We want to sell a folding six-rotor drone frame to spraying contractors. They fly the machines themselves and pay for every repair, so they need to change a broken arm in the yard with hand tools. One person should fold it with no tools at all. We supply the frame, its wiring, and a forward camera with lamps. They add rotors, battery, autopilot and spray gear. Plan on 3,000 a year and a mid-priced product.

It carries 16 kg of payload and takes off at no more than 40 kg; the frame itself, without wiring, should stay under 8.5 kg. The rotor units clamp on a plain 40 mm round tube, with the shaft 42 mm beyond its end. Each weighs 1.2 kg, turns a 762 mm propeller, pulls up to 150 N and draws 17 A in hover, 70 A flat out. Keep propeller tips 40 mm apart. In hover no rotor should rise more than 5 mm from its place at rest. The battery is a 44.4 V pack, up to 250 × 180 × 100 mm. Pack and tank are strapped to one carrier with 25 mm webbing: 220 N standing, 540 N in a hard pull-up. Leave 250 mm of height under it for the tank.

Folded, with the rotor units off, it must fit 1.1 × 1.1 m of van floor and stand no taller than 750 mm. A level landing at 1 m/s mustn't bend anything. It works in sun, dust and fertiliser at up to 40 °C and gets hosed down, so the electronics need IP65. The autopilot needs a place sheltered from vibration, and its barometer must feel the outside pressure. Between our own works and regular suppliers we can get plastics, rubber and metals moulded, cast, forged, machined, formed, welded and finished, and electronics assembled.

## Design

### The propellers set the star

In a six-arm star, neighbouring shafts stand as far apart as each stands from the centre. Propellers of 762 mm with 40 mm between tips need 802 mm. I take 814 mm, so the tubes end at 814 − 42 = 772 mm. At 40 kg a rotor lifts 40 × 9.81 / 6 = 65 N in hover; flat out it pulls 150 N. These two forces size the arms.

### Folding the star into 1.1 m

| Choice | Taken | Weighed against it |
|---|---|---|
| Fold direction | Sideways, about a vertical pin | Downwards: narrower, but an unlocked arm drops, and a rotor left on has its shaft only 557 − 430 = 127 mm above the floor |
| Pivot's place | 384 mm from the centre | 200 mm from the centre: at the same 111° fold, the 572 mm outer arms lie 1.16 m across |
| Lock | Threaded sleeve over two tapered half shells | Side latch: 64 N m over half the flange's 56 mm height is 2.3 kN, shared by latch and pin |
| Outer tube | Aluminium, 40 × 1 mm | Wrapped carbon fibre: about as stiff and 0.3 kg lighter per frame, but a dearer spare |
| Arm root | Open cradle with a clamp | Closed sockets: six long slides drawing radially out of one mould |

Thrust has no moment about a vertical pin, so the fold axis needs only a hand. Unlocked, the rotor's weight puts 1.2 × 9.81 × 0.43 = 5 N m across the pin, which two flanged brass bushes carry. Each folded tube snaps into a clip on the next arm. The user goes round twice: all arms halfway, then home.

### A joint that carries 64 N m

The joint's face lies 390 mm out, so full thrust bends it with 150 × 0.424 = 64 N m. A tongue on the inner half and a shell on the outer half enclose the tube. They stay 1 mm apart, so the sleeve's 3° taper closes them on the tube and not on each other. The sleeve has 5 mm of spare travel, which takes up 2 × 5 × tan 3° = 0.5 mm on the diameter. Its 50 × 6 mm trapezoidal thread should need 3 to 5 N m by hand, and an O-ring brakes it against shaking loose.

Fillets of 3 mm outside the tongue and 8 mm at its edges spread the load into the flange. I estimate peaks of 43 MPa at full thrust and under 20 MPa in hover, against 30 to 40 MPa for long life in warm, moist glass-filled nylon. Nylon would have no margin at full thrust, and a broken hinge drops the machine, so both halves are cast in aluminium A360, which yields at about 160 MPa. They still need a fatigue test, since cracks start at a casting's pores. The twelve halves weigh 1.1 kg, 0.55 kg more than in nylon. That brings the frame to 7.7 kg and leaves 8.5 − 7.7 = 0.8 kg. The sleeve is nylon, so the test must cover it too, and soaked: it swells in the wet, as the halves don't, and that uses up some of its 0.5 mm.

### The arm's root and the hull

At the body's face the moment is 150 × 0.642 = 96 N m. The inner tube is an octagon, 38 mm across flats, which cannot turn in its seat. With a section modulus of about 2,600 mm³, counting the lands inside it, it sees 37 MPa there. It enters the body by 83 mm, so each force of the couple is at least 96 / 0.083 = 1.2 kN. Four M4 screws go into thick lands inside the extrusion, four more hold the clamp, and a 1.5 mm top plate ties all six clamps together. That the nylon cradle, its inserts and the clamp bear this for life isn't shown: it has to be worked out with the stiffer root, which must then join the hinge's fatigue test.

The middle of the body is a sealed bay. A gasket closes it under the canopy, an O-ring at the bottom cover, rubber collars and bungs at the arms. A membrane vent underneath lets the barometer feel outside pressure. The autopilot's tray stands on four rubber grommets.

### Legs and carrier

Four 20 × 1 mm legs splay 20° to skids 588 mm apart. The payload plate lies on two channels. In a hard pull-up each channel takes 270 N, spread over the pack's 250 mm: 11.3 N m on 152 mm³ is 74 MPa. Hung wholly from the slots 11 mm off the middle, it would be 135 × 0.135 = 18.2 N m and 120 MPa; 6063-T6 yields at about 170 MPa. Collars pinch the legs, and a 3 mm spring pin through each stops it sliding.

### Materials at 3,000 frames a year

There are 18,000 of each hinge half a year, which pays for moulds.

| Pieces | Material | Process and what it asks |
|---|---|---|
| Body, clamps, bottom cover, sleeves, bulkheads, leg and skid fittings | PA6-GF30 | Injection moulding: draft, cored sections, rounded inside corners; fits reamed or cut afterwards |
| Hinge halves | Aluminium A360 | Die casting: draft, rounded inside corners; fits machined afterwards, then anodised, since fertiliser eats bare aluminium beside brass bushes |
| Stowage clips | PA6 | Injection moulding: cored jaws that can flex |
| Canopy, nose pod | ASA, for sunlight | Injection moulding: leaning sides |
| Inner tubes, plate bearers | Aluminium 6063-T6 | Extruded, sawn, drilled: one constant section |
| Outer tubes | Aluminium 6061-T6 | Sawn, faced, drilled |
| Legs, skids | Aluminium 7075-T6 | Sawn tube; it springs back furthest |
| Top and payload plates; tray | Aluminium 6061-T6; 5052-H32 | Laser-cut, flat |
| Bushes; tube pins | Brass C360; stainless 304 | Turned; sawn |
| Collars, skid caps; bungs; gaskets | EPDM; silicone; sponge | Pressed; die-cut; die-cut |
| Power and lamp boards | FR4 | Etched and placed |

Screws, inserts, O-rings, glands, vent, marking tape, plugs, lenses and camera are bought.

### 420 A and six moving cables

Six rotors flat out draw 6 × 70 = 420 A. Two 25 mm² leads bring it from an anti-spark plug rated 250 A, 500 A peak, to a heavy-copper board with six motor sockets. Fused branches feed pump, camera, lamps and autopilot. The camera and its two lamps face forward in the nose pod, as you asked.

Each arm has one sheathed cable with two 12 AWG wires and a throttle pair. It passes through the hinge into a loose coil that can give 90 mm; folding takes 55 mm. A sealed bulkhead anchors it. Beyond that, a second coil lets the motor socket be drawn out of the tip and plugged in the hand.

### Building and mending

Arms are built and wired on the bench, laid in their cradles, screwed from below and clamped. Top plate, bottom cover with its board, legs, carrier and skids follow; then the plugs, tray and canopy. To change an arm, take off the canopy (6 screws), peel its seal off the rim, take off the tray (4) and top plate (36), pull one plug, take out two screws below, and lift off the clamp and then the arm.

### Check against the brief

| Target | Verdict |
|---|---|
| Frame under 8.5 kg | To be weighed: 7.7 kg without wiring by estimate, to which stiffer roots add |
| Take-off at 40 kg at most | To be weighed: 7.7 + 7.2 for rotors + 22.4 for pack and payload = 37.3 kg, which leaves 2.7 kg for wiring, autopilot and what stiffer roots add |
| Propeller tips 40 mm apart | Met, 814 − 762 = 52 mm |
| Rotor rise of 5 mm in hover | **Missed**: about 10 mm estimated with nylon hinges, mostly from hinge and root, tilting the rotor about 1°. The cast hinges cure only their own share, so the root clamps and the cradles under them must be stiffened too; how far has to be worked out, and it costs weight |
| 1.1 × 1.1 m folded; 750 mm tall | Met, 995 × 910 mm; 653 mm |
| Pack of 250 × 180 × 100 mm; 250 mm under the carrier | Met, 11 mm clear of the legs and about 25 mm of the leads; 303 mm |
| Rotor clamps on a 40 mm tube; 25 mm webbing | Met, plain for 176 mm behind the tip; slots open for 37 mm or more, though a lengthwise strap has to rise from under the ends of the longest pack |
| 17 A a rotor in hover, 70 A flat out | Hover met; flat out in bursts only, since the arm plugs bear 45 A, 90 A peak, and the battery plug 250 A, 500 A peak. How long is to be tested |
| 16 kg payload; 540 N on the carrier | Channels at 120 MPa at worst, below their yield of about 170 MPa; whole load path to be tested |
| Landing at 1 m/s | To be tested at 40 kg |
| IP65; sun and fertiliser at 40 °C; vibration and outside pressure at the autopilot | To be tested |
| Folding without tools | Met in layout; the sleeve's torque is to be tested |
| Arm change with hand tools | Met, but slow: one arm means 36 top-plate screws and a new canopy seal |
| Mid-priced | Not costed |

Weak spots:

- If a sleeve is left loose, the tongue's edge may see about 85 MPa at full thrust. No alarm warns the pilot, so each outer tube has a green ring, 5 mm wide, that its sleeve hides until the last turn, or nearly the last two once the sleeve has used up its spare travel. The ring also shows when an open sleeve has slid some 60 mm out along the tube, so the pilot must see the hinge covered too. Since the ring can't show the final tightness, that belongs on the pre-flight list; the cast hinge must also bear full thrust with a loose sleeve, and the fatigue test must include that.
- The legs have no damper, so a landing's ½ × 40 × 1² = 20 J goes into bending them. The stress in legs and clamps has to be worked out before the landing test; if it is too high, the legs need dampers, or a thicker wall and stronger clamps.
- The battery plug is the only isolator, and no fuse lies before the rotors, as is usual on multirotors: one that blew in flight would stop a rotor. The pack itself must pass 420 A but cut off a short, in the main leads or in an arm's cable; whether it still trips on one at the arm's tip is to be checked.

The model that follows doesn't have the stiffer root yet. Its hinge pockets also still have a moulding's 1° of draft, where die casting wants nearly 2°; that will add a little weight. The fatigue test of hinge and sleeve and the check of the pack's cut-off hold up its release, because a falling machine or a fire could hurt someone. So does the root, until its strength is shown and the rotors stay within your 5 mm.

design.py (build123d, millimetres) builds the pieces and their assembly, and ends with product, the parts list, where each made piece names the folder of its shop programs. Its other words: bodies: what moves as one, the first standing still; joins: how the copies of a body hold; joints: a tree, each at 0 in the pose drawn; after: joints that move first; holds_by: the pair that keeps a setting, or hand, or load; flexible: thin and springy; stops: copies that meet at the end of a range; followers: pushed along until they touch; cables: drawn only; order: each copy with the way it comes from, and how far; show: about six seconds of the product at work; comes_out: pulls right out; limbs: a latch, tab or flap that bends as part of its piece; carries: the load of its use; yearly: how many are made in a year; spec: the ratings, loads, sizes and flows of such a product; tools: tool points with their payload. Part 1 of 3:

FILE: design.py
"""Folding six-arm frame for a 16 kg agricultural drone: nose toward -y, arm 1 along +x."""
import math

from build123d import *


# Layout. Heights of the centre pieces count from the arms' axes.
ARMS, ARM_Z, TIP_X = 6, 557, 772
HINGE_X = 390  # outer face of the hinge flange; sizes along the hinge count from here
DRAFT, RIB_DRAFT, LEAD_IN = 1, 0.6, 0.6
SHUT_OFF = 3.5  # lean of the edges at which the halves of a mould shut on each other
COVE, SMALL_COVE = 1.2, 0.8  # inside corners of the loaded mouldings: between walls, and at bosses and thin ribs
EDGE_BREAK = 0.3  # on cut edges that a hand or a strap meets
M3_CLEAR, M4_CLEAR, M3_SEAT, M4_SEAT = 3.4, 4.5, 4, 5  # clearance holes; holes for heat-set inserts

# Centre body
FACE_X, FACE_HALF, SHOULDER, FLANK = 172, 31, (119, 124), (143, 58)
NOSE_HALF = 53  # the nose stands out between two cheeks, each with a crease beside its arm
BODY_TOP, BODY_WAIST, BELLY, BELLY_IN, BODY_CORNER = 25, -32, -47, 15, 5
BODY_WALL, WEB, RIB, RIB_TOP, FLOOR = 2.8, 2.4, 2.2, 21, 3
BAY_X, BAY_MOUTH, CABLE_HOLE = 89, 148, 30
KEEL_SIDE, KEEL_SLANT, KEEL_WALL = 41, 35, 2.6  # half widths of the ribbed keels beside the leg pads
CHAMFER_RIBS, NOSE_RIBS = (10.5, 21), (12, 24, 36)
ROOT_D, ROOT_CORNER, ROOT_SCREWS, ROOT_SEAT, ROOT_WELL = 45.4, 3, (108, 143), 23, 9.6  # cradles for the arms
ROOT_FLARE = 7.5  # so far behind the arm's face each cradle flares into the wall, round the notch for its collar
ROOT_WASHER_T, ROOT_PLUG, ROOT_PLUG_T, ROOT_SQUEEZE = 1, 3, 3.4, 0.3  # each collar has a plug that fills the notch round its tube
ROOT_CLAMP_HALF = 22  # each arm's socket is split, and a clamp closes it behind the collar
ROOT_CLAMP_ROWS, ROOT_CLAMP_Y, ROOT_CLAMP_BOSS, ROOT_CLAMP_GAP = (108, 160), 27, 12, 0.3  # the lugs seat on the body's bosses, and the skirts stay off its web
ROOT_LUG_W, ROOT_LUG_RIB, ROOT_LUG_FLOOR = 9.2, 2.9, 3.5  # each lug is a channel as wide as its boss
DECK_T, DECK_INSET, DECK_OPENING, DECK_WINDOW = 1.5, 4.6, 82, [(112, 14), (140, 26)]  # top plate
DECK_HOLE, DECK_POST_HOLE = 4.8, 9  # ISO 273 coarse for M4: the plate spans all of the moulding
POST_X, POST_TOP, POST_D = 160, 40, 8  # canopy posts
COVER_SCREW_R, COVER_SCREW_COUNT = 85.5, 12
COVER_KEY_W, COVER_KEY_L, COVER_KEY_PLAY = 8, 3, 0.3  # a key in the bay's mouth lets the cover seat one way only
DRIVER_NOTCH = 7  # way through the bay's wall to each pod screw

# Canopy
RIM_Z, CANOPY_WALL, SKIRT_LEAN, CANOPY_EDGE = 27, 2, 4, 3
ROOF_HALF = 180
ROOF = [(-185, 38, 10), (-135, 71, 29), (-80, 89, 45), (0, 96, 57), (80, 87, 57), (135, 67, 36), (185, 38, 14)]  # y, crown, fall to the side
WING_X, WING_Z, WING_SLOPE, STEP_LEAN = 171, 41, 15, 29
STEP = [(146, -140), (132, -108), (126, -80), (118, -55), (110, -28), (108, -10), (111, 6), (118, 24), (127, 52), (134, 85), (142, 140)]  # foot of the step to each wing
WELL_D, WELL_WALL = 7.4, 1.6
GATE_RELIEF_W, GATE_RELIEF = 30, 1.3  # at nose and tail the seal steps in, clear of the gate's stub under the canopy's rim
GASKET_T, GASKET_W = 3, 5

# Tubes
INNER_AF, INNER_CORNER, INNER_WALL = 38, 6, 1.5
SIDE_LAND, ROOT_LAND = (6, 4.5), (8, 6)  # width and thickness of the lands inside the extrusion, which take the threads
OUTER_D, OUTER_WALL = 40, 1
GEAR_D, GEAR_WALL = 20, 1
COLLAR_D, COLLAR_L, COLLAR_EDGE = 53, 18, 4

# Hinge
SOCKET_AF, SOCKET_START, SOCKET_STOP, BEAD_L, BEAD_H = 44, -74, -16, 3, 0.8
SOCKET_SCREWS, PLUG_X, PLUG_D = (-59, -29), -44, 10
GUIDE_W, GUIDE_PLAY = 6, 0.05  # straight lands in a drafted bore guide the tube
BOND_GAP = 0.2  # epoxy round both tubes takes up the scatter of tube and casting
FLANGE_T, FLANGE_Z, FLANGE_Y, CHEEK = 14, 28, 29, 2.5
PASSAGE_D, WINDOW_Y = 37.2, -11.5
EAR_Z, EAR_BACK, EAR_Y, EAR_FOOT_Y = 19, -22, -35, -14.5
EAR_POCKETS = [[(-2.3, -11.5), (-7.8, -11.5), (-6.6, -21.6), (-2.3, -23)], [(-9.3, -11.5), (-16, -11.5), (-9.8, -22.8), (-8.1, -21.9)],
               [(-17.3, -12.6), (-20, -15.8), (-20, -23), (-11.7, -25.8), (-11, -24)], [(-20, -24.7), (-20, -28), (-12.6, -32.8), (-12, -27.3)]]
FLANGE_POCKETS, FLANGE_WEB = [(-9.5, 1), (3, 13), (15, 26.5)], 2
PIVOT_X, PIVOT_Y, PIVOT_BORE, PIVOT_PLAY = -6, -27.5, 5.1, 0.15
STOW, FOLD, KNUCKLE_FREE = 111, 115.4, 122  # the tube lies in the next clip; it meets the next tongue; the knuckle would meet its own socket
BUSH_D, BUSH_L, BUSH_PRESS, BUSH_FLANGE_D, BUSH_FLANGE_T = 7, 8, 0.03, 10, 1
PIVOT_HEAD_Z, PIVOT_NUT_Z, PIVOT_SHOULDER = 27, -25, 50  # the bushes in the knuckle turn on the bolt's ground shoulder
KNUCKLE_R, KNUCKLE_CORNER, KNUCKLE_CELL = 5.5, 4, 10.5
ROOT_T, GUSSET_BACK, GUSSET_T, GUSSET_Z = 4, -11.3, 3, (5.25, 16.1)  # web and gussets between knuckle and shell
SHELL_START, SHELL_R, TAPER, TONGUE_END, RING_END, RING_R = 1, 24.5, 3, 40, 51, 21.8
TONGUE_FILLET, TONGUE_EDGE_FILLET, BED_FILLET, SOCKET_FILLET, WINDOW_FILLET = 3, 8, 1.3, 5, 2  # the rotor's moment passes these corners
HUB_R, HUB_FILLET, SHELL_CORNER, SLEEVE_MOUTH = 23, 2, 4.5, 1.5  # floor of the flange's pockets; chamfers by which shell and sleeve clear the tongue's fillets
SPLIT_GAP = 1  # tongue and shell stay apart, so that the taper closes them on the tube
TUBE_PLAY, PIN_X, PIN_D, PIN_L, PIN_HOLE = 0.02, 46, 4, 43, 4.1  # the pin lies level, on the tube's neutral axis
THREAD_D, PITCH, TURNS, THREAD_X, CREST, FLANK_ANGLE = 50, 6, 3, 6.5, 2.4, 15  # stub trapezoidal Tr 50 x 6
THREAD_PLAY, RELIEF_X, RELIEF_END, LIP_X, LIP_BORE = 0.25, 25, 33, 58.6, 40.6
RELIEF_CHAMFER = 2.4  # the thread ends in a chamfer to below its root, not in a fin
TAKE_UP = 5  # the sleeve can go on so far, which takes up 0.5 on the diameter of its taper
SLEEVE_START, SLEEVE_SHOULDER, NOSE_X, SLEEVE_END = SHELL_START + TAKE_UP, 42, 55, 61
SLEEVE_R, SHOULDER_R, NOSE_R, GRIP_R, GRIP_RIBS, GRIP_W = 28.3, 26.6, 24, 29, 24, 4
SEAL_BORE, SEAL_CORD = 39.6, 2.4
UNLOCK = 7 * 360
MARK_X, MARK_W, MARK_T = 62, 5, 0.1  # a green ring on the tube, which the sleeve hides once it is a turn loose

# Stowage clip
CLIP_X, CLIP_Y, CLIP_T, CLIP_REACH, CLIP_SWING, CLIP_CATCH = -7, 35.05, 12, 76, 180, 141
CLIP_ROOT, CLIP_FORK, CLIP_THROAT, JAW_T, JAW_TIP = 22, 18, 36, 5.8, 95
JAW_CELLS, JAW_CELL_W, JAW_CELL_DEPTH = [(38, 52), (56, 70), (74, 88), (92, 106)], 2, 4  # pockets core out each jaw, in degrees from the back of the tube
CLIP_WAIST, CLIP_BACK = (31, 13.3), [(7, 22), (15, 20.2), (23, 16.8), (31, 14), (39, 13.3), (46, 13.3), (54, 14.6)]  # from the pin, half height
CLIP_POST_D, CLIP_NECK, CLIP_BORE, CLIP_SINK, CLIP_WEB, CLIP_RIB = 10, 4, 4.2, 9, 2, 1.6
CLIP_POST, FRICTION_BORE, FRICTION_CORD = 16.5, 6.5, 2  # an O-ring at each end of the post, squeezed by a quarter, keeps the clip set
SPIGOT_D, SPIGOT_TOP, FORK_LEAD = 6.6, 17.8, (1.2, 0.7)  # the rings are stretched on spigots, and the fork is bevelled to ride over them
JAW_ROOT, JAW_ROOT_Z, JAW_FLEX = 64, 19, 6  # the jaws bend from here, by so many degrees at most

# Landing gear
TRACK, SKID_Z, SKID_L, LEG_Y, SPLAY = 588, 15, 580, 67, 20
CAP_D, CAP_L, CAP_END, CAP_GROOVES = 30, 75, 5, (22, 30, 58, 66)
CLAMP_D, SLIT, LUG_X, LUG_D, LUG_HALF, PINCH_INSERT = 26, 1.6, 16, 9.4, 8, 6
LEG_SOCKET_L, LEG_SOCKET_LUGS, LEG_SLIT_START = 58, (33, 51), 20
LEG_GUSSET, LEG_GUSSET_DROP, LEG_GUSSET_T = 22, 6, 3
LEG_PIN_D, LEG_SOCKET_PIN = 3, 42  # a spring pin through socket and plate clamp carries the hanging load
PAD_X, PAD_TIP, PAD_HALF, PAD_T, PAD_SCREW_X, PAD_SCREW_Y = (-15, 19), -25, 23, 4, (-9.5, 13.5), 18
PLATE_CLAMP_Z, PLATE_CLAMP_L, PLATE_CLAMP_LUGS = -219, 38, (-10, 10)
BRACKET_X, BRACKET_W, BRACKET_H, BRACKET_FOOT, BRACKET_WALL, NUT_WINDOW, PLATE_SCREWS = 140, 10, 20, 3.5, 2.4, 7.8, (146, 156)
TEE_HALF, TEE_UP, TEE_EAR_D, TEE_EAR_H, TEE_SEAT, TEE_BORE_END = 23, 45, 9, 7, 3.5, 3
TEE_SCREWS, TEE_PIN = [(14.5, 39), (17.5, 14.5)], 32

# Payload plate
PLATE_Z, PLATE_T, PLATE_X, PLATE_Y, PLATE_CUT = -237, 2, 165, 110, (19, 30)
BEARER_X, BEARER_W, BEARER_WALL, BEARER_BEVEL = 164, 15, 1.5, 45  # two channels under the plate
SLOT_W, SLOT_L = 5, 62
LONG_SLOTS, CROSS_SLOTS = [(117, 53), (11, 53)], [(67, 6), (67, 98)]
VEE_X, VEE_HALF, VEE_RISE, VEE_Y = 63, 28, 16, (-80, -42, 26, 64)

# Nose pod. It is built with its seat at z = 0 and its face toward +z.
POD_W, POD_H, POD_L, POD_Y, POD_Z, POD_WALL = 100, 32, 31, 172.5, 4, 2.2
LAMP_X, LENS_D, LENS_H, CAMERA_LENS_D, CAMERA_PROUD = 35, 20, 13.5, 17, 4
CAMERA_W, POD_BOSS_X, POD_BOSS_Y, POD_BOSS_D, POD_LEAD_D, POD_LEAD_Z = 19, 17, 7, 7, 12, 10
POD_GAP, POD_GASKET_T, POD_GASKET_W, CAMERA_SEAL_D, CAMERA_CORD, CAMERA_GLAND = 1, 1.5, 3.5, 16.5, 1.5, 2
SEAL_LEAD_L, SEAL_LEAD, SEAL_LEAD_EDGE = 1.5, 18, 0.3  # lead-in for the camera's O-ring, ISO 3601-2: length, angle and the radius of its edges
POD_PLUG_X, POD_PLUG_H, CAMERA_LEAD_D = 28, 8.6, 10  # the lamp board's JST PH sockets face the pod's open back, and its hole passes the camera's plug
POD_CORE, POD_CORE_BEND, PH_PITCH = 1.2, 4.5, 2  # the cores run side by side to both plugs
LAMP_BOARD_Z, LAMP_BOARD_W, LAMP_BOARD_H, BOARD_T = 16.5, 88, 24, 1.6
LAMP_BALLAST = 22  # ohms of each of the lamps' two resistors, which lie on the power board

# Bay, all of it
COVER_T, COVER_SEAL_D, COVER_CORD = 3, 154, 2
GLANDS, PAYLOAD_GLAND, BATTERY_THREAD, PAYLOAD_THREAD, GLAND_PITCH, GLAND_DEPTH = [(-14, 22), (14, 22)], (-36, 26), 16, 12, 1.5, 8
VENT, VENT_THREAD = (0, -30), 32  # a membrane lets the hull breathe, and gives the controller's barometer the outside pressure
BOARD_Z, BOARD_AF, POWER_BOARD_T, STANDOFF_R, STANDOFF_L, SOCKET_R = -39, 124, 2, 60, 50, 52
XT_W, XT_T, XT_BASE, XT_NOSE, XT_PITCH, XT_HOLE, XT_SIGNAL = 21, 10.2, 10, 10, 11, 6, 3.2  # XT90 2+2: two power poles, and two signal pins between them
POD_PORT, PAYLOAD_PORT, PAYLOAD_PORT_H, PAYLOAD_PORT_TOP, BATTERY_HOLE, PAYLOAD_HOLE = (0, -56), (0, 45), 8.5, 17, 7.5, 9
XH_PITCH, XH_L, XH_T, XH_PORT_H, SPARE_PLUG_Y = 2.5, 7.8, 4, 6, 26  # the plugs for the buyer's controller and video link lie on the tray
# Poles, socket on the board, and x and side on the tray. No two sockets have the same number of poles.
SPARE_PLUGS = {"Signal plug": (7, (0, 56), -11, 1), "Sprayer plug": (6, (37, 20), 11, 1), "Supply plug": (5, (0, -36), -10, -1), "Video plug": (3, (0, -46), 10, -1)}
TRAY_X, TRAY_Y, TRAY_T, DAMPER_HOLE, DAMPER_FLANGE, TRAY_SHOULDER = 60, 42, 1.5, 6, 1.5, 4
BATTERY_PLUG_Y, BATTERY_PLUG_Z, PAYLOAD_PLUG_Y, PAYLOAD_PLUG_Z = 190, -107, 135, -94  # flying leads run aft over the pack and end behind the plate
ARM_CABLE, ARM_WIRE, BATTERY_WIRE, PAYLOAD_WIRE, POD_WIRE, SIGNAL_WIRE = 9, 3.4, 9.6, 6.3, 3, 2.5
ARM_CORES = [(ARM_WIRE, 1.8, -0.8), (ARM_WIRE, -1.8, -0.8), (SIGNAL_WIRE, 0, 2)]  # diameter, y and z where they leave the sheath
BUNG_X, BUNG_T, BUNG_SQUEEZE, UNDER_PIN, SHEATH_END = 152, 8, 0.4, -8, 500

# In the outer tube, all of it
BULKHEAD_X, BULKHEAD_L, BULKHEAD_WALL, BULKHEAD_PLAY, ARM_THREAD = 605, 20, 2, 0.25, 16
BULKHEAD_SEAL_D, BULKHEAD_CORD, BULKHEAD_SQUEEZE, BULKHEAD_GROOVE = 33, 2.5, 0.5, 3.3  # the ring is stretched by 3 % into its groove
BULKHEAD_SCREW, BULKHEAD_BOSS, BULKHEAD_PILOT, BULKHEAD_PILOT_L = -12.5, 6.5, 2.3, 9.3  # the screw comes from below, inboard of the seal
GLAND_CORES = [(d, 1.3 * y, 1.3 * z) for d, y, z in ARM_CORES]  # holes in the gland's insert
SLACK_R, SLACK_TURNS = 14.5, 2  # each coil of the cores gives 90 mm: the inner to the fold, which takes 55; the outer lets the socket come out of the tip
MOTOR_PLUG_X, MOTOR_PLUG_Z = 737, -10.6  # the socket lies loose on the tube's floor, a fingertip behind the mouth

# Standard parts by thread: head diameter, height and key; nuts across flats and high
CAP_HEADS, BUTTON_HEADS = {3: (5.5, 3, 2.5), 4: (7, 4, 3)}, {3: (5.7, 1.65, 2), 4: (7.6, 2.2, 2.5)}
LOCK_NUTS, WASHER_T = {3: (5.5, 4), 4: (7, 5)}, 0.5
GLAND_BODIES = {12: (15, 12, 16.8, 22), 16: (19, 15.2, 21.3, 25)}  # across flats, neck, cap and height


def tan(degrees):
    return math.tan(math.radians(degrees))


def polar(radius, degrees):
    return radius * math.cos(math.radians(degrees)), radius * math.sin(math.radians(degrees))


def turned(point, degrees):
    return tuple(Vector(point).rotate(Axis.Z, degrees))[:len(point)]


ARM_ANGLES = [360 / ARMS * k for k in range(ARMS)]
QUARTER = [(FACE_X, FACE_HALF), FLANK, SHOULDER, turned((FACE_X, -FACE_HALF), 60), turned((FACE_X, FACE_HALF), 60), (NOSE_HALF, FACE_X)]
HALF = QUARTER + [(-x, y) for x, y in reversed(QUARTER)]
OUTLINE = HALF + [(-x, -y) for x, y in HALF]
LEG_DROP = ARM_Z + BODY_WAIST - SKID_Z
LEG_X = TRACK / 2 - LEG_DROP * tan(SPLAY)
LEG_L = LEG_DROP / math.cos(math.radians(SPLAY))
PLATE_CLAMP_X = LEG_X + (BODY_WAIST - PLATE_CLAMP_Z) * tan(SPLAY)
INNER_L = HINGE_X + SOCKET_STOP - BAY_X
OUTER_L = TIP_X - HINGE_X - SHELL_START
BULKHEAD_HOLE = BULKHEAD_X + BULKHEAD_SCREW - HINGE_X - SHELL_START  # along the outer tube
PLATE_CLAMP_PIN = (BODY_WAIST - PLATE_CLAMP_Z) / math.cos(math.radians(SPLAY))  # down the leg from its pad
BOARD_TOP = BOARD_Z + POWER_BOARD_T
GLAND_HOLES = [(spot, BATTERY_THREAD) for spot in GLANDS] + [(PAYLOAD_GLAND, PAYLOAD_THREAD), (VENT, VENT_THREAD)]
CAMERA_GAP = CAMERA_GLAND + SEAL_LEAD_L
POD_PLUG_Z = LAMP_BOARD_Z - BOARD_T - POD_PLUG_H
TRAY_Z = BOARD_TOP + STANDOFF_L + (TRAY_SHOULDER - TRAY_T) / 2
PAD_SCREWS = [(x, side * PAD_SCREW_Y) for x in PAD_SCREW_X for side in (-1, 1)]
ROOT_CLAMP_SCREWS = [(x, side * ROOT_CLAMP_Y) for x in ROOT_CLAMP_ROWS for side in (-1, 1)]
TEE_EARS = [(side * x, y) for x, y in TEE_SCREWS for side in (1, -1)]
COVER_SCREWS = [polar(COVER_SCREW_R, 360 / COVER_SCREW_COUNT * (k + 0.5)) for k in range(COVER_SCREW_COUNT)]
CANOPY_SCREWS = [polar(POST_X, angle) for angle in ARM_ANGLES]
STANDOFFS = [polar(STANDOFF_R, angle) for angle in (30, 150, 210, 330)]
KNUCKLE_Z = EAR_Z - BUSH_FLANGE_T - PIVOT_PLAY
SOCKET_END = CHEEK - FLANGE_T - 0.5
TONGUE_ROOT, SOCKET_ROOT = -0.3, 0.3 - FLANGE_T  # the fillets start just under the flange's drafted faces
POD_SCREWS = [(side * POD_BOSS_X, POD_BOSS_Y) for side in (-1, 1)]
LAMP_SCREWS = [(side * POD_BOSS_X, -POD_BOSS_Y) for side in (-1, 1)]
AXIAL = Plane((0, 0, 0), x_dir=(0, 0, 1), z_dir=(1, 0, 0))  # z along the arm, as the sleeve and its thread are built
NOSE = Plane((0, -POD_Y, POD_Z), x_dir=(1, 0, 0), z_dir=(0, -1, 0))
LEANING = Plane.XY.rotated((0, -SPLAY, 0))  # z up the leg
TEE_STEM = Plane((0, 0, 0), x_dir=(0, 0, 1), z_dir=(0, 1, 0))
ON_BASE, HANGING = (Align.CENTER, Align.CENTER, Align.MIN), (Align.CENTER, Align.CENTER, Align.MAX)


# Shapes that several pieces share

def inset(points, by):
    """The polygon with every side moved inward."""
    corners = [Vector(p[:2]) for p in points]
    sense = math.copysign(1, sum(a.cross(b).Z for a, b in zip(corners, corners[1:] + corners[:1])))
    moved = []
    for before, corner, after, point in zip(corners[-1:] + corners, corners, corners[1:] + corners[:1], points):
        first, second = (Vector(0, 0, sense).cross(side).normalized() for side in (corner - before, after - corner))
        shifted = corner + (first + second) * (by / (1 + first.dot(second)))
        moved.append((shifted.X, shifted.Y, *point[2:]))
    return moved


def rounded(points, radius=0):
    """A flat polygon with round corners; a third number in a point is that corner's own radius."""
    corners, arcs, ends = [Vector(p[:2]) for p in points], [], []
    for before, corner, after, point in zip(corners[-1:] + corners, corners, corners[1:] + corners[:1], points):
        own = point[2] if len(point) > 2 else radius
        back, on = (before - corner).normalized(), (after - corner).normalized()
        reach = own / tan(back.get_angle(on) / 2)
        ends.append((corner + back * reach, corner + on * reach))
        arcs.append(Edge.make_tangent_arc(ends[-1][0], -back, ends[-1][1]) if own else None)
    sides = [Edge.make_line(a[1], b[0]) for a, b in zip(ends, ends[1:] + ends[:1])]
    face = Face(Wire([edge for pair in zip(arcs, sides) for edge in pair if edge is not None]))
    return face if face.normal_at().Z > 0 else -face


def tapered(points, levels, radius=0, plane=Plane.XY):
    """One outline lofted through levels of (height, how far it is drawn in)."""
    return Solid.make_loft([(plane.offset(z) * rounded(inset(points, by), radius)).outer_wire() for z, by in levels], ruled=True)


def drafted(points, start, end, angle=DRAFT, radius=0, plane=Plane.XY):
    """A prism that narrows from its start to its end."""
    return tapered(points, [(start, 0), (end, abs(end - start) * tan(angle))], radius, plane)


def parted(points, low, high, angle=DRAFT, radius=0, plane=Plane.XY):
    """A prism that narrows both ways from the parting plane."""
    return tapered(points, [(low, -low * tan(angle)), (0, 0), (high, high * tan(angle))], radius, plane)


def faceted(points, start, end, angle=DRAFT):
    """A drafted prism of plane faces, whose corners are rounded later."""
    first, last = ([(x, y, z) for x, y in inset(points, abs(z - start) * tan(angle))] for z in (start, end))
    sides = [(first[k - 1], first[k], last[k], last[k - 1]) for k in range(len(points))]
    return Solid(Shell([Face(Wire.make_polygon(corners)) for corners in (first, last, *sides)]))


def coved(hollows, mouth, radius=COVE):
    """Each hollow with all its corners rounded, but for the rim of its mouth at that height."""
    return [hollow.fillet(radius, [edge for edge in hollow.edges() if abs(edge.center().Z - mouth) > 0.01]) for hollow in hollows.solids()]


def boss(diameter, floor, top):
    """A drafted boss along z with a cove at its foot, which is sunk into the floor."""
    foot, sunk = diameter / 2 + SMALL_COVE + 0.2, floor - 0.5
    return Solid.revolve(Plane.XZ * rounded([(0, sunk), (foot, sunk), (foot, floor - 0.1), (diameter / 2, floor - 0.1, SMALL_COVE), (diameter / 2 - (top - floor) * tan(DRAFT), top), (0, top)]), 360, Axis.Z)


def peg(diameter, start, end, angle=DRAFT):
    """A round boss or core along z that narrows from its start to its end."""
    return Solid.revolve(Plane.XZ * rounded([(0, start), (diameter / 2, start), (diameter / 2 - abs(end - start) * tan(angle), end), (0, end)]), 360, Axis.Z)


def box_points(x0, x1, y0, y1):
    return [(x0, y0), (x1, y0), (x1, y1), (x0, y1)]


def regular(apothem, sides):
    """A regular polygon with a flat toward +x."""
    return [polar(apothem / math.cos(math.pi / sides), 360 / sides * (k + 0.5)) for k in range(sides)]


def tube_section(grow=0):
    return rounded(regular(INNER_AF / 2 + grow, 8), INNER_CORNER + grow)


def tube_seat(stop, mouth):
    """The drafted bore along x for an inner tube, with a straight land on each of four flats."""
    depth = abs(mouth - stop)
    with BuildPart() as bore:
        loft([Plane.YZ.offset(stop) * tube_section(BOND_GAP + GUIDE_PLAY), Plane.YZ.offset(mouth) * tube_section(BOND_GAP + GUIDE_PLAY + depth * tan(RIB_DRAFT))], ruled=True)
        with BuildSketch(Plane.YZ.offset(min(stop, mouth))):
            with PolarLocations(INNER_AF / 2 + BOND_GAP, 4):
                Rectangle(GUIDE_W, GUIDE_W, align=(Align.MIN, Align.CENTER))
        extrude(amount=depth, mode=Mode.SUBTRACT)
    return bore.part


# Centre

def leg_pad():
    """Plan of the recess between two keels that takes a leg socket."""
    reach = FACE_X + 30
    return [(BAY_X, KEEL_SIDE), (reach, KEEL_SIDE), turned((reach, -KEEL_SLANT), 60), turned((BAY_X, -KEEL_SLANT), 60), (BAY_X, BAY_X * tan(30))]


def rib(x0, x1, y, angle):
    """One rib of the grid under the web, running along a direction."""
    return Rot(0, 0, angle) * faceted(box_points(x0, x1, y - RIB / 2, y + RIB / 2), 0, BELLY - 1, RIB_DRAFT)


def blunt_hexagon(apothem):
    """A hexagon with a flat toward each arm, and its corners at nose and tail cut off."""
    six, twelve = regular(apothem, 6), regular(apothem, 12)
    return [six[0], *twelve[2:4], *six[2:4], *twelve[8:10], six[5]]


def body_walls(end):
    """The bay and one leg pad's keels, from the web up or down to that height."""
    return [faceted(plan, 0, end, RIB_DRAFT) for plan in (inset(leg_pad(), -KEEL_WALL - 0.3), regular(BAY_X + 0.2, 6))]


def upper_rooms():
    """The hollows above the web in one quarter of the body, and the room over the walls between them."""
    top, past = BODY_TOP + 1, -2 * BODY_CORNER
    with BuildPart() as inside:
        add(faceted(inset(OUTLINE, BODY_WALL), top, WEB / 2))
        add(faceted(box_points(past, FACE_X, past, FACE_X), 0, top + 1, 0), mode=Mode.INTERSECT)
    return coved(inside.part - body_walls(top + 1), top) + [coved(inside.part, top)[0].split(Plane.XY.offset(RIB_TOP))]


def lower_rooms():
    """The cells under the web in one quarter of the body: all but the ribs, keel walls, bay and cradles."""
    mouth, ring_x = BELLY - 0.5, FACE_X - BELLY_IN - RIB / 2 - 0.3
    profile = [(BAY_X - 2, 0), (FACE_X, 0), (FACE_X, ROOT_D / 2 + ROOT_FLARE), (FACE_X - ROOT_FLARE, ROOT_D / 2), (BAY_X - 2, ROOT_D / 2)]
    cradle = Solid.revolve(Plane.XZ * rounded(profile), 360, Axis.X)
    rings = [blunt_hexagon(ring_x), blunt_hexagon(ROOT_SCREWS[1]), regular(ROOT_SCREWS[0], 6)]
    with BuildPart() as rooms:
        add(faceted(inset(OUTLINE, BODY_WALL + 0.2), mouth, -WEB / 2, RIB_DRAFT))
        add(faceted(box_points(0, FACE_X, 0, FACE_X), 0, BELLY - 1, 0), mode=Mode.INTERSECT)
        add(body_walls(BELLY - 1), mode=Mode.SUBTRACT)
        add([faceted(inset(ring, -RIB / 2), 0, BELLY - 1, RIB_DRAFT) - faceted(inset(ring, RIB / 2), 0, BELLY - 1, -RIB_DRAFT) for ring in rings]
            + [rib(BAY_X - 2, FACE_X + 2, 0, angle) for angle in (0, 60, 90)]
            + [rib(ring_x, FACE_X + 2, side * y, angle) for angle, sides, ribs in ((0, [1], CHAMFER_RIBS), (60, [1, -1], CHAMFER_RIBS), (90, [-1], NOSE_RIBS)) for side in sides for y in ribs]
            + [Pos(polar(x, angle)) * Rot(0, 0, angle) * peg(ROOT_WELL + 2 * RIB + 0.4, 0, BELLY - 1, RIB_DRAFT) for x in ROOT_SCREWS for angle in ARM_ANGLES[:2]], mode=Mode.SUBTRACT)
        add([Rot(0, 0, angle) * cradle for angle in ARM_ANGLES[:2]], mode=Mode.SUBTRACT)
    return coved(rooms.part, mouth)


def pad_pocket():
    """The hollow over one leg pad: a cell on each side of the rib over the leg, and the room above it."""
    floor, top = BODY_WAIST + FLOOR, BODY_TOP + 1
    with BuildPart() as pocket:
        add(faceted(leg_pad(), floor, top, -RIB_DRAFT))
        add(faceted(inset(OUTLINE, BODY_WALL), top, floor), mode=Mode.INTERSECT)
    leg_rib = faceted(box_points(BAY_X - 20, FACE_X, LEG_Y - RIB / 2, LEG_Y + RIB / 2), floor, top, RIB_DRAFT)
    return coved(pocket.part - leg_rib, top) + [coved(pocket.part, top)[0].split(Plane.XY)]


def stacked(levels):
    """Rectangles lofted through levels of (height, from x, to x, half width)."""
    return Solid.make_loft([(Pos(0, 0, z) * rounded(box_points(x0, x1, -half, half))).outer_wire() for z, x0, x1, half in levels], ruled=True)


def tube_channel():
    """The cradle of an inner tube: three flats carry it, and it butts on the bay's wall."""
    half = INNER_AF / 2
    flat, rise = half * tan(22.5), BODY_TOP + 1 + half
    channel = stacked([(-half, BAY_X, FACE_X + 1, flat + GUIDE_PLAY), (-flat, BAY_X - 0.15, FACE_X + 1, half + GUIDE_PLAY),
                       (BODY_TOP + 1, BAY_X - rise * tan(0.75), FACE_X + 1, half + rise * tan(RIB_DRAFT))])
    return channel.fillet(ROOT_CORNER, [edge for edge in channel.edges() if edge.length > INNER_AF and edge.center().Z < 0])


def plug_outline(grow, top):
    """The notch for a collar's plug, drawn upright in x and y: half an octagon below, open above."""
    half = INNER_AF / 2 + ROOT_PLUG + grow
    flat = half * tan(22.5)
    side = [(flat, -half, INNER_CORNER), (half, -flat, INNER_CORNER), (half + (top + flat) * tan(SHUT_OFF), top)]
    return side + [(-p[0], *p[1:]) for p in reversed(side)]


def wall_notch(half, floor, radius=0):
    """A notch down from the rim, drawn upright in x and y, to be cut through a wall along z."""
    top = half + (BODY_TOP + 1 - floor) * tan(DRAFT)
    return Solid.extrude(rounded([(-half, floor, radius), (half, floor, radius), (top, BODY_TOP + 1), (-top, BODY_TOP + 1)]), (0, 0, 3 * BODY_WALL))


def cover_key(grow):
    """Plan of the key in the bay's mouth, toward arm 1."""
    return inset(box_points(BAY_MOUTH / 2 - COVER_KEY_L, BAY_MOUTH / 2 + 1, -COVER_KEY_W / 2, COVER_KEY_W / 2), -grow)


def make_centre_body():
    """One quarter is drawn and mirrored twice; only the nose and the cover's key differ."""
    arms = [Rot(0, 0, angle) for angle in ARM_ANGLES[:2]]
    corners = COVER_SCREWS[:COVER_SCREW_COUNT // 4]
    with BuildPart() as body:
        add(tapered(OUTLINE, [(BODY_TOP, 0), (BODY_WAIST, (BODY_TOP - BODY_WAIST) * tan(0.75)), (BELLY, BELLY_IN)], BODY_CORNER))
        Box(2 * FACE_X, 2 * FACE_X, 2 * FACE_X, align=(Align.MIN, Align.MIN, Align.CENTER), mode=Mode.INTERSECT)
        # Leg pad, bay and the bay's mouth, then the hollows and their bosses
        add([*coved(faceted(leg_pad(), BODY_WAIST, BELLY - 1, -DRAFT), BELLY - 1), *coved(faceted(regular(BAY_X - BODY_WALL + 0.3, 6), BODY_TOP, BELLY + FLOOR, 0.75), BODY_TOP),
             peg(BAY_MOUTH, BELLY + FLOOR, BELLY)], mode=Mode.SUBTRACT)
        add(lower_rooms() + upper_rooms() + pad_pocket(), mode=Mode.SUBTRACT)
        add([Pos(corner) * boss(2 * M3_SEAT, BELLY + FLOOR, BELLY + 10) for corner in corners]
            + [Pos(LEG_X + x, LEG_Y + y) * boss(2 * M4_SEAT, BODY_WAIST + FLOOR, BODY_WAIST + 12) for x, y in PAD_SCREWS]
            + [arm * Pos(screw) * boss(2 * M4_SEAT - 0.8, WEB / 2, ROOT_CLAMP_BOSS) for arm in arms for screw in ROOT_CLAMP_SCREWS])
        # Seats for the tubes, notches for their collars and leads, holes for screws and inserts
        bores = [tube_channel(), Plane.YZ.offset(FACE_X - ROOT_PLUG_T) * Solid.extrude(rounded(plug_outline(0, BODY_TOP + 1)), (0, 0, 2 * ROOT_PLUG_T)),
                 Plane.YZ.offset(BAY_X - 2 * BODY_WALL) * wall_notch(CABLE_HOLE / 2, -CABLE_HOLE / 2, 10)]
        bores += [Pos(x, 0) * hole for x in ROOT_SCREWS for hole in (peg(M4_CLEAR, -ROOT_SEAT, 0, 0), peg(ROOT_WELL, -ROOT_SEAT, BELLY - 1, -RIB_DRAFT))]
        bores += [Pos(screw) * peg(M4_SEAT, ROOT_CLAMP_BOSS, ROOT_CLAMP_BOSS - 9.5, 0) for screw in ROOT_CLAMP_SCREWS]
        add([arm * bore for arm in arms for bore in bores] + [Pos(corner) * peg(M3_SEAT, BELLY, BELLY + 7.5, 0) for corner in corners]
            + [Pos(LEG_X + x, LEG_Y + y) * peg(M4_SEAT, BODY_WAIST, BODY_WAIST + 9.5, 0) for x, y in PAD_SCREWS], mode=Mode.SUBTRACT)
        Box(3 * FACE_X, 3 * FACE_X, 2 * FACE_X, align=(Align.MIN, Align.MIN, Align.CENTER), mode=Mode.INTERSECT)
        mirror(about=Plane.XZ)
        mirror(about=Plane.YZ)
        # Flat seat for the nose pod, with holes for its screws and its lead
        with BuildSketch(NOSE):
            SlotOverall(POD_W, POD_H)
        extrude(amount=-BODY_WALL, taper=-DRAFT)
        with BuildSketch(NOSE):
            with Locations(*POD_SCREWS):
                Circle(M3_CLEAR / 2)
            with Locations((0, POD_LEAD_Z - POD_Z)):
                Circle(POD_LEAD_D / 2)
        extrude(amount=-2 * BODY_WALL, mode=Mode.SUBTRACT)
        add(Plane.XZ.offset(BAY_X / math.cos(math.radians(30)) - 7) * wall_notch(POD_LEAD_D / 2, POD_LEAD_Z - POD_WIRE, 2), mode=Mode.SUBTRACT)
        with Locations(*[Plane.XZ.offset(BAY_X - 1.5).shift_origin((x, 1.5 - BAY_X, 0)) for x, _ in POD_SCREWS]):
            add(wall_notch(DRIVER_NOTCH / 2, POD_Z + POD_BOSS_Y - DRIVER_NOTCH / 2, 2), mode=Mode.SUBTRACT)
        add(drafted(cover_key(0), BELLY + FLOOR, BELLY))
    return body.part


def root_lug_outline():
    """Plan of a pair of lugs across the clamp, round at both screws."""
    half = ROOT_LUG_W / 2
    return [(x, y, half - 0.6) for x, y in box_points(-half, half, -ROOT_CLAMP_Y - half, ROOT_CLAMP_Y + half)]


def clamp_hollow(start, end):
    """The room for the tube under a clamp. Its skirts flare, and so lead it on."""
    half, below = INNER_AF / 2, WEB / 2
    flat, side = half * tan(22.5), half + GUIDE_PLAY
    return stacked([(below, start, end, side + (flat - below) * tan(SHUT_OFF)), (flat, start, end, side), (half, start, end, flat + GUIDE_PLAY)])


def make_root_clamp():
    """A saddle over an arm's tube. Its end backs the collar's plug, and its post carries the canopy."""
    low, start, end = WEB / 2 + ROOT_CLAMP_GAP, BAY_X + 1, FACE_X - ROOT_PLUG_T - 0.1
    side, half, crown = ROOT_CLAMP_HALF - 0.1, INNER_AF / 2, ROOT_SEAT - 1
    flat, foot = half * tan(22.5), ROOT_LUG_W / 2 + (ROOT_CLAMP_BOSS - low) * tan(SHUT_OFF)
    lug = root_lug_outline()
    pocket = [(x, y, 1) for x, y in box_points(ROOT_LUG_RIB - ROOT_LUG_W / 2, ROOT_LUG_W / 2 - ROOT_LUG_RIB, ROOT_LUG_W / 2 - ROOT_CLAMP_Y, ROOT_CLAMP_Y - ROOT_LUG_W / 2)]
    with BuildPart() as clamp:
        add(stacked([(low, start, end, side), (flat + 1.3, start + 0.15, end - 0.15, side - 0.15), (crown, start + 0.4, end - 0.4, flat + 1.3)]))
        # Each pair of lugs: two ribs over the saddle, with a floor between them, a boss at each end and a pad down each skirt
        with Locations(*[(x, 0) for x in ROOT_CLAMP_ROWS]):
            add([drafted(lug, ROOT_CLAMP_BOSS, ROOT_CLAMP_BOSS + ROOT_LUG_FLOOR, 0), stacked([(low, -foot, foot, ROOT_CLAMP_HALF), (ROOT_CLAMP_BOSS, -ROOT_LUG_W / 2, ROOT_LUG_W / 2, ROOT_CLAMP_HALF + 0.15)]),
                 drafted(lug, ROOT_CLAMP_BOSS + ROOT_LUG_FLOOR, ROOT_SEAT) - drafted(pocket, ROOT_SEAT, ROOT_CLAMP_BOSS)])
        with Locations(*ROOT_CLAMP_SCREWS):
            add(peg(M4_CLEAR, ROOT_CLAMP_BOSS, ROOT_SEAT, -RIB_DRAFT), mode=Mode.SUBTRACT)
        with Locations(*[(x, 0) for x in ROOT_SCREWS]):
            add(peg(2 * M4_SEAT - 0.6, half, ROOT_SEAT))
            add(peg(M4_CLEAR, half, ROOT_SEAT, 0), mode=Mode.SUBTRACT)
        with Locations((POST_X, 0)):
            add(peg(POST_D, crown, POST_TOP))
            add([peg(M3_SEAT, POST_TOP, POST_TOP - 7.5, 0), peg(M3_SEAT - 0.2, POST_TOP - 7.5, crown)], mode=Mode.SUBTRACT)
        add(clamp_hollow(start - 1, end + 1), mode=Mode.SUBTRACT)
    return clamp.part


def make_top_plate():
    """Ties the six clamps together and closes the body's section."""
    window = [(x, -y) for x, y in DECK_WINDOW] + DECK_WINDOW[::-1]
    with BuildPart() as plate:
        with BuildSketch():
            add(rounded(inset(OUTLINE, DECK_INSET), BODY_CORNER))
            add(rounded(regular(DECK_OPENING, 6), 20), mode=Mode.SUBTRACT)
            with PolarLocations(0, ARMS, 30):
                add(rounded(window, 5), mode=Mode.SUBTRACT)
            with PolarLocations(0, ARMS), Locations(*ROOT_CLAMP_SCREWS, *[(x, 0) for x in ROOT_SCREWS]):
                Circle(DECK_HOLE / 2, mode=Mode.SUBTRACT)
            with Locations(*CANOPY_SCREWS):
                Circle(DECK_POST_HOLE / 2, mode=Mode.SUBTRACT)
        extrude(amount=DECK_T)
    return plate.part


def canopy_form(wall):
    """The canopy's outside, or with a wall the room under it: a domed roof, a leaning skirt and a lower wing each side."""
    height = max(crown for _, crown, _ in ROOF) + 5 - RIM_Z
    wing_z = WING_Z - wall / math.cos(math.radians(WING_SLOPE))
    with BuildPart() as scoop:
        with BuildLine() as foot:
            step = Spline(*[(x - 1.2 * wall, y, wing_z + (WING_X - x + 1.2 * wall) * tan(WING_SLOPE)) for x, y in STEP])
            Polyline(step @ 1, *[(ROOF_HALF + 40, y, wing_z + (WING_X - ROOF_HALF - 40) * tan(WING_SLOPE)) for _, y in (STEP[-1], STEP[0])], step @ 0)
        extrude(Face(foot.wire()), amount=height, dir=(-tan(STEP_LEAN), 0, 1))
    with BuildPart() as form:
        for y, crown, fall in ROOF:
            with BuildSketch(Plane.XZ.offset(-y)):
                with BuildLine():
                    top = crown - 1.1 * wall
                    arch = ThreePointArc((-ROOF_HALF, top - fall), (0, top), (ROOF_HALF, top - fall))
                    Polyline(arch @ 1, (ROOF_HALF, 0), (-ROOF_HALF, 0), arch @ 0)
                make_face()
        loft()
        add(drafted(inset(OUTLINE, wall), RIM_Z, RIM_Z + height, SKIRT_LEAN, BODY_CORNER - wall), mode=Mode.INTERSECT)
        add([scoop.part, scoop.part.mirror(Plane.YZ)], mode=Mode.SUBTRACT)
        fillet(form.edges().filter_by(lambda edge: edge.bounding_box().min.Z > RIM_Z + 1), CANOPY_EDGE - wall / 2)
    return form.part


def make_canopy():
    pad = box_points(-GATE_RELIEF_W / 2, GATE_RELIEF_W / 2, FACE_X - BODY_WALL, FACE_X)
    with BuildPart() as room:
        add(canopy_form(CANOPY_WALL))
        with Locations(*CANOPY_SCREWS):
            add(peg(WELL_D + 2 * WELL_WALL, POST_TOP, POST_TOP + 40, -DRAFT), mode=Mode.SUBTRACT)
        with PolarLocations(0, 2):
            add(drafted(pad, RIM_Z, POST_TOP + 20, -RIB_DRAFT), mode=Mode.SUBTRACT)  # the rim is as wide as the body's where the seal steps in
    with BuildPart() as canopy:
        add(canopy_form(0))
        add(room.part, mode=Mode.SUBTRACT)
        with Locations(*CANOPY_SCREWS):
            add(peg(WELL_D, POST_TOP + CANOPY_WALL, POST_TOP + 40, -RIB_DRAFT), mode=Mode.SUBTRACT)
            add(peg(M3_CLEAR, POST_TOP, POST_TOP + CANOPY_WALL, 0), mode=Mode.SUBTRACT)
    return canopy.part


def make_canopy_gasket():
    """Stuck on the body's rim, either way round; the canopy squeezes it by a third."""
    with BuildPart() as gasket:
        with BuildSketch():
            add(rounded(inset(OUTLINE, 0.3), BODY_CORNER))
            add(rounded(inset(OUTLINE, 0.3 + GASKET_W), BODY_CORNER / 2), mode=Mode.SUBTRACT)
            with GridLocations(0, 2 * FACE_X, 1, 2):
                SlotOverall(GATE_RELIEF_W, 2 * GATE_RELIEF, mode=Mode.SUBTRACT)
        extrude(amount=GASKET_T)
    return gasket.part


def make_bottom_cover():
    """Its sealing face lies at z = 0. It carries the power board, the vent and the glands of the battery and payload leads."""
    with BuildPart() as cover:
        add(drafted(regular(BAY_X - 0.5, 6), 0, -COVER_T, 3, 5))
        add(peg(BAY_MOUTH - 0.6, 0, FLOOR, 3))
        add([peg(BAY_MOUTH - 4.6, 0, FLOOR, -3), drafted(cover_key(COVER_KEY_PLAY), 0, FLOOR, -3)], mode=Mode.SUBTRACT)
        with PolarLocations(0, ARMS, 30):
            add(drafted(box_points(-RIB / 3, BAY_MOUTH / 2 - 1.2, -RIB / 3, RIB / 3), 0, FLOOR - 0.5, 2))
        with BuildSketch():
            Circle(COVER_SEAL_D / 2 + 1.3 * COVER_CORD)
            Circle(COVER_SEAL_D / 2, mode=Mode.SUBTRACT)
        extrude(amount=-0.8 * COVER_CORD, mode=Mode.SUBTRACT)
        with Locations(*STANDOFFS):
            add(peg(2 * M3_SEAT, 0, BOARD_Z - BELLY))
            add(peg(M3_SEAT, BOARD_Z - BELLY, 0, 0), mode=Mode.SUBTRACT)
        for at, size in GLAND_HOLES:
            with Locations(at):
                add(peg(size + 2 * COVER_T, 0, GLAND_DEPTH - COVER_T))
                Cylinder(size / 2, 2 * GLAND_DEPTH, mode=Mode.SUBTRACT)  # M12, M16 and M32 x 1.5 gland threads
        with Locations(*COVER_SCREWS):
            Cylinder(M3_CLEAR / 2, COVER_T, align=HANGING, mode=Mode.SUBTRACT)
    return cover.part


def make_power_board():
    with BuildPart() as board:
        with BuildSketch():
            Polygon(*regular(BOARD_AF / 2, 6), align=None)
            with Locations(*STANDOFFS):
                Circle(3.2 / 2, mode=Mode.SUBTRACT)
            with Locations(*GLANDS):
                Circle(BATTERY_HOLE / 2, mode=Mode.SUBTRACT)
            with Locations(PAYLOAD_GLAND):
                Circle(PAYLOAD_HOLE / 2, mode=Mode.SUBTRACT)
            with PolarLocations(SOCKET_R, ARMS), GridLocations(0, XT_PITCH, 1, 2):
                Circle(XT_HOLE / 2, mode=Mode.SUBTRACT)
        extrude(amount=POWER_BOARD_T)
    return board.part


def make_controller_tray():
    with BuildPart() as tray:
        with BuildSketch():
            RectangleRounded(2 * TRAY_X, 2 * TRAY_Y, 8)
            with Locations(*STANDOFFS):
                Circle(DAMPER_HOLE / 2, mode=Mode.SUBTRACT)
            with GridLocations(TRAY_X, 2 * TRAY_Y - 16, 2, 2):
                SlotOverall(22, 4, mode=Mode.SUBTRACT)  # straps
            with GridLocations(2 * TRAY_X - 20, 0, 2, 1):
                SlotOverall(34, 10, rotation=90, mode=Mode.SUBTRACT)  # the controller's leads
        extrude(amount=TRAY_T)
    return tray.part


def make_nose_pod():
    """Two bosses seat on the body and hold the rim off it by the squeezed gasket's thickness."""
    front, gland = POD_L - POD_WALL, CAMERA_LENS_D / 2 + 0.8 * CAMERA_CORD
    seat, mouth = front - CAMERA_GAP, gland + SEAL_LEAD_L * tan(SEAL_LEAD)
    with BuildPart() as pod:
        with BuildSketch(Plane.XY.offset(POD_GAP)):
            SlotOverall(POD_W, POD_H)
        extrude(amount=POD_L - POD_GAP, taper=DRAFT)
        fillet(pod.edges().group_by(Axis.Z)[-1], POD_WALL)
        with BuildSketch():
            SlotOverall(POD_W - 2 * POD_WALL, POD_H - 2 * POD_WALL)
        extrude(amount=front, taper=DRAFT, mode=Mode.SUBTRACT)
        with Locations(*POD_SCREWS):
            add(peg(POD_BOSS_D + 0.8, front, 0, RIB_DRAFT))
            add([peg(M3_SEAT, 0, 7, 0), peg(M3_SEAT - 0.2, 7, front - 2)], mode=Mode.SUBTRACT)
        with Locations(*LAMP_SCREWS):
            add(peg(POD_BOSS_D - 1, front, LAMP_BOARD_Z))
            add(peg(2.3, LAMP_BOARD_Z, LAMP_BOARD_Z + 9.5, RIB_DRAFT), mode=Mode.SUBTRACT)
        # The camera seats on a collar that leads an O-ring in and squeezes it onto its barrel; two ribs on each side keep it square
        add(peg(CAMERA_W + 4.5, front, seat))
        with GridLocations(CAMERA_W + 1.9, CAMERA_W - 5, 2, 2):
            add(drafted(box_points(-0.65, 0.65, -2, 2), front, seat - 3))
        with BuildSketch(Plane.XZ):
            add(rounded([(0, front), (gland, front), (gland, front - CAMERA_GLAND, SEAL_LEAD_EDGE), (mouth, seat, SEAL_LEAD_EDGE), (mouth + 0.4, seat), (0, seat - 1)]))
        revolve(axis=Axis.Z, mode=Mode.SUBTRACT)
        with Locations((0, 0, front)):
            with GridLocations(2 * LAMP_X, 0, 2, 1):
                Cylinder(LENS_D / 2 + 0.05, POD_WALL, align=ON_BASE, mode=Mode.SUBTRACT)
            Cylinder(CAMERA_LENS_D / 2 + 0.05, POD_WALL, align=ON_BASE, mode=Mode.SUBTRACT)
    return pod.part


def make_pod_gasket():
    with BuildPart() as gasket:
        with BuildSketch():
            SlotOverall(POD_W, POD_H)
            SlotOverall(POD_W - 2 * POD_GASKET_W, POD_H - 2 * POD_GASKET_W, mode=Mode.SUBTRACT)
        extrude(amount=POD_GASKET_T)
    return gasket.part

def lamp_board_outline():
    """Chamfered to the pod's round ends, and notched for its two long bosses."""
    x, y, notch = LAMP_BOARD_W / 2, LAMP_BOARD_H / 2, POD_BOSS_D / 2 + 1
    half = [(x - 7, -y), (x, -y + 7), (x, y - 7), (x - 7, y), (POD_BOSS_X + notch, y), (POD_BOSS_X + notch, POD_BOSS_Y - notch, 1), (POD_BOSS_X - notch, POD_BOSS_Y - notch, 1), (POD_BOSS_X - notch, y)]
    return half + [(-p[0], *p[1:]) for p in reversed(half)]


def make_lamp_board():
    with BuildPart() as board:
        with BuildSketch():
            add(rounded(lamp_board_outline()))
            with Locations(*LAMP_SCREWS):
                Circle(3.2 / 2, mode=Mode.SUBTRACT)
            Circle(CAMERA_LEAD_D / 2, mode=Mode.SUBTRACT)
        extrude(amount=BOARD_T)
    return board.part


# Arm. The hinge pieces are built about the centre of the flange's outer face, with x along the arm.

def inner_tube_bore():
    """Corners of the extrusion's hollow, with a land behind each of four flats."""
    wall = INNER_AF / 2 - INNER_WALL
    corner = wall * tan(22.5)

    def side(width, thickness):
        land = INNER_AF / 2 - thickness
        return [(wall, -corner, 2), (wall, -width / 2 - 1, 1), (land, -width / 2, 1), (land, width / 2, 1), (wall, width / 2 + 1, 1), (wall, corner, 2)]

    return [(*turned(p[:2], 90 * k), p[2]) for k, land in enumerate((SIDE_LAND, ROOT_LAND) * 2) for p in side(*land)]


def make_inner_tube():
    with BuildPart() as tube:
        with BuildSketch(Plane.YZ):
            add(tube_section())
            add(rounded(inner_tube_bore()), mode=Mode.SUBTRACT)
        extrude(amount=INNER_L)
        with Locations(*[(x - BAY_X, 0) for x in ROOT_SCREWS]):
            Cylinder(4 / 2, INNER_AF, mode=Mode.SUBTRACT)  # tapped M4 from above and below
        with Locations(*[(HINGE_X + x - BAY_X, 0) for x in SOCKET_SCREWS]):
            Cylinder(3 / 2, INNER_AF, mode=Mode.SUBTRACT)
            Cylinder(3 / 2, INNER_AF, rotation=(90, 0, 0), mode=Mode.SUBTRACT)
        with Locations((HINGE_X + PLUG_X - BAY_X, 0)):
            Cylinder(PLUG_D / 2 + 0.5, INNER_AF, mode=Mode.SUBTRACT)  # way out for a spray hose
    return tube.part


def make_tube_bung():
    """Stops spray that runs down an arm, outboard of the screw holes, and anchors the cable's sheath. Seen from the bay, x is the arm's y and y its z."""
    with BuildPart() as bung:
        with BuildSketch():
            add(rounded(inset(inner_tube_bore(), -BUNG_SQUEEZE)))
            Circle((ARM_CABLE - BUNG_SQUEEZE) / 2, mode=Mode.SUBTRACT)
        extrude(amount=BUNG_T)
    return bung.part


def make_bulkhead():
    """A spool that anchors the arm's cores and keeps water from the hinge off the motor socket. z = 0 is the gland's seat, toward the tip; y is up."""
    bore, wall, hub = OUTER_D / 2 - OUTER_WALL, BULKHEAD_WALL, ARM_THREAD / 2 + 3
    rim, groove, head = bore - BULKHEAD_PLAY, bore - BULKHEAD_CORD + BULKHEAD_SQUEEZE, 2 * wall + BULKHEAD_GROOVE
    under = Plane.XZ.shift_origin((0, 0, BULKHEAD_SCREW))
    with BuildPart() as bulkhead:
        add(under * peg(BULKHEAD_BOSS, hub - 1, bore + 1))
        Cylinder(bore, 2 * BULKHEAD_L, mode=Mode.INTERSECT)  # the boss bears on the tube
        with BuildSketch(Plane.XZ):
            add(rounded([(0, 0), (rim, 0), (rim, -wall), (groove, -wall, 0.3), (groove, wall - head, 0.3), (rim, wall - head), (rim, -head), (hub, -head - 0.3, 1),
                         (hub, wall + 0.3 - BULKHEAD_L, 1), (rim, wall - BULKHEAD_L), (rim, LEAD_IN - BULKHEAD_L), (rim - LEAD_IN, -BULKHEAD_L), (0, -BULKHEAD_L)]))
            add(rounded([(hub, 0), (hub + 0.1, wall - head, 1), (groove - wall - 0.1, wall - head, 1), (groove - wall, 0)]), mode=Mode.SUBTRACT)
        revolve(axis=Axis.Z)
        add(peg(ARM_THREAD, 0, -GLAND_DEPTH, 0), mode=Mode.SUBTRACT)  # M16 x 1.5 gland thread
        add([peg(ARM_THREAD + 0.6, -GLAND_DEPTH, -BULKHEAD_L, -DRAFT), under * peg(BULKHEAD_PILOT, bore, bore - BULKHEAD_PILOT_L, RIB_DRAFT)], mode=Mode.SUBTRACT)
    return bulkhead.part


def make_root_collar():
    """Along z, with y up. It hugs the tube, and its plug fills the notch in the body's wall up to the rim."""
    with BuildPart() as collar:
        Cylinder(COLLAR_D / 2, COLLAR_L, align=ON_BASE)
        fillet(collar.edges().sort_by(Axis.Z)[-1], COLLAR_EDGE)
        extrude(rounded(plug_outline(ROOT_SQUEEZE, BODY_TOP)), amount=-ROOT_PLUG_T)
        extrude(tube_section(-ROOT_SQUEEZE), amount=COLLAR_L, both=True, mode=Mode.SUBTRACT)
    return collar.part


def thread_turn(x, angle, sweep_angle, root, crest, width):
    """Part of a turn of the lock thread about the arm's axis. It starts at x and at that angle from the top; width is the crest's."""
    base = width / 2 + (crest - root) * tan(FLANK_ANGLE)
    with BuildPart() as ridge:
        with BuildLine():
            Helix(PITCH, PITCH * sweep_angle / 360, crest)
        with BuildSketch(Plane.XZ):
            Polygon((root, -base), (crest, -width / 2), (crest, width / 2), (root, base), align=None)
        sweep(is_frenet=True)
    return Pos(0, 0, x) * Rot(0, 0, angle) * ridge.part


def half_thread(angle):
    """The ridges on one half shell: that of the outer half starts at 0 degrees, that of the tongue at 180."""
    first = THREAD_X + PITCH * (angle - 5) / 360
    return [AXIAL * thread_turn(first + PITCH * k, angle - 5, 190, cone_r(RELIEF_END) - 0.2, THREAD_D / 2, CREST) for k in range(TURNS)]


def cone_r(x):
    """Radius of the taper by which the sleeve wedges tongue and shell together, from their roots to their tips."""
    return SHELL_R - x * tan(TAPER)


def ear_gap(grow=0):
    """Plan of the gap between the ears, with a window for the knuckle and the leads."""
    return inset([(EAR_BACK - 1, EAR_Y - 1), (1, EAR_Y - 1), (1, WINDOW_Y), (SOCKET_END, WINDOW_Y, WINDOW_FILLET), (SOCKET_END, EAR_FOOT_Y), (EAR_BACK - 1, EAR_FOOT_Y)], -grow)


def tongue_bed(grow=0):
    """The outer tube's bed in the tongue. It is open toward the pivot, and round at its root."""
    with BuildPart() as bed:
        with BuildSketch(Plane.YZ.offset(TONGUE_ROOT - grow)):
            SlotCenterPoint((-OUTER_D / 2, 0), (0, 0), OUTER_D + 2 * (TUBE_PLAY + grow))
        extrude(amount=TONGUE_END + 1)
        fillet(bed.edges().group_by(Axis.X)[0], BED_FILLET + grow)
    return bed.part


def hinge_tongue():
    """A threaded half shell. It runs into the flange with a fillet outside, in its bed and at both edges."""
    tip, foot, edge = TONGUE_END - 0.6, cone_r(TONGUE_ROOT) + TONGUE_FILLET + 0.1, SPLIT_GAP / 2
    wing = edge - TONGUE_EDGE_FILLET - 1
    with BuildPart() as tongue:
        with BuildSketch():
            add(rounded([(-1, 0), (TONGUE_END, 0), (TONGUE_END, OUTER_D / 2), (tip, cone_r(tip)), (TONGUE_ROOT, cone_r(TONGUE_ROOT), TONGUE_FILLET), (TONGUE_ROOT, foot), (-1, foot)]))
        revolve(axis=Axis.X)
        add(half_thread(180))
        add(tongue_bed(), mode=Mode.SUBTRACT)
        with BuildSketch():
            add(rounded([(-2, wing), (TONGUE_ROOT - 0.1, wing), (TONGUE_ROOT - 0.1, edge, TONGUE_EDGE_FILLET), (TONGUE_END + 1, edge), (TONGUE_END + 1, FLANGE_Y), (-2, FLANGE_Y)]))
        extrude(amount=FLANGE_Z, both=True, mode=Mode.INTERSECT)
    return tongue.part


def socket_fillet():
    """The cove round the socket, where it leaves the back of the flange."""
    with BuildPart() as cove:
        extrude(Plane.YZ.offset(SOCKET_ROOT) * rounded(regular(SOCKET_AF / 2, 8), INNER_CORNER + 3), amount=-SOCKET_FILLET - 0.5)
        extrude(Plane.YZ.offset(SOCKET_ROOT) * rounded(regular(SOCKET_AF / 2 + SOCKET_FILLET + 0.5, 8), INNER_CORNER + SOCKET_FILLET + 3.5), amount=1)
        fillet(cove.faces().filter_by(Axis.X).sort_by(Axis.X)[1].inner_wires()[0].edges(), SOCKET_FILLET)
    return cove.part
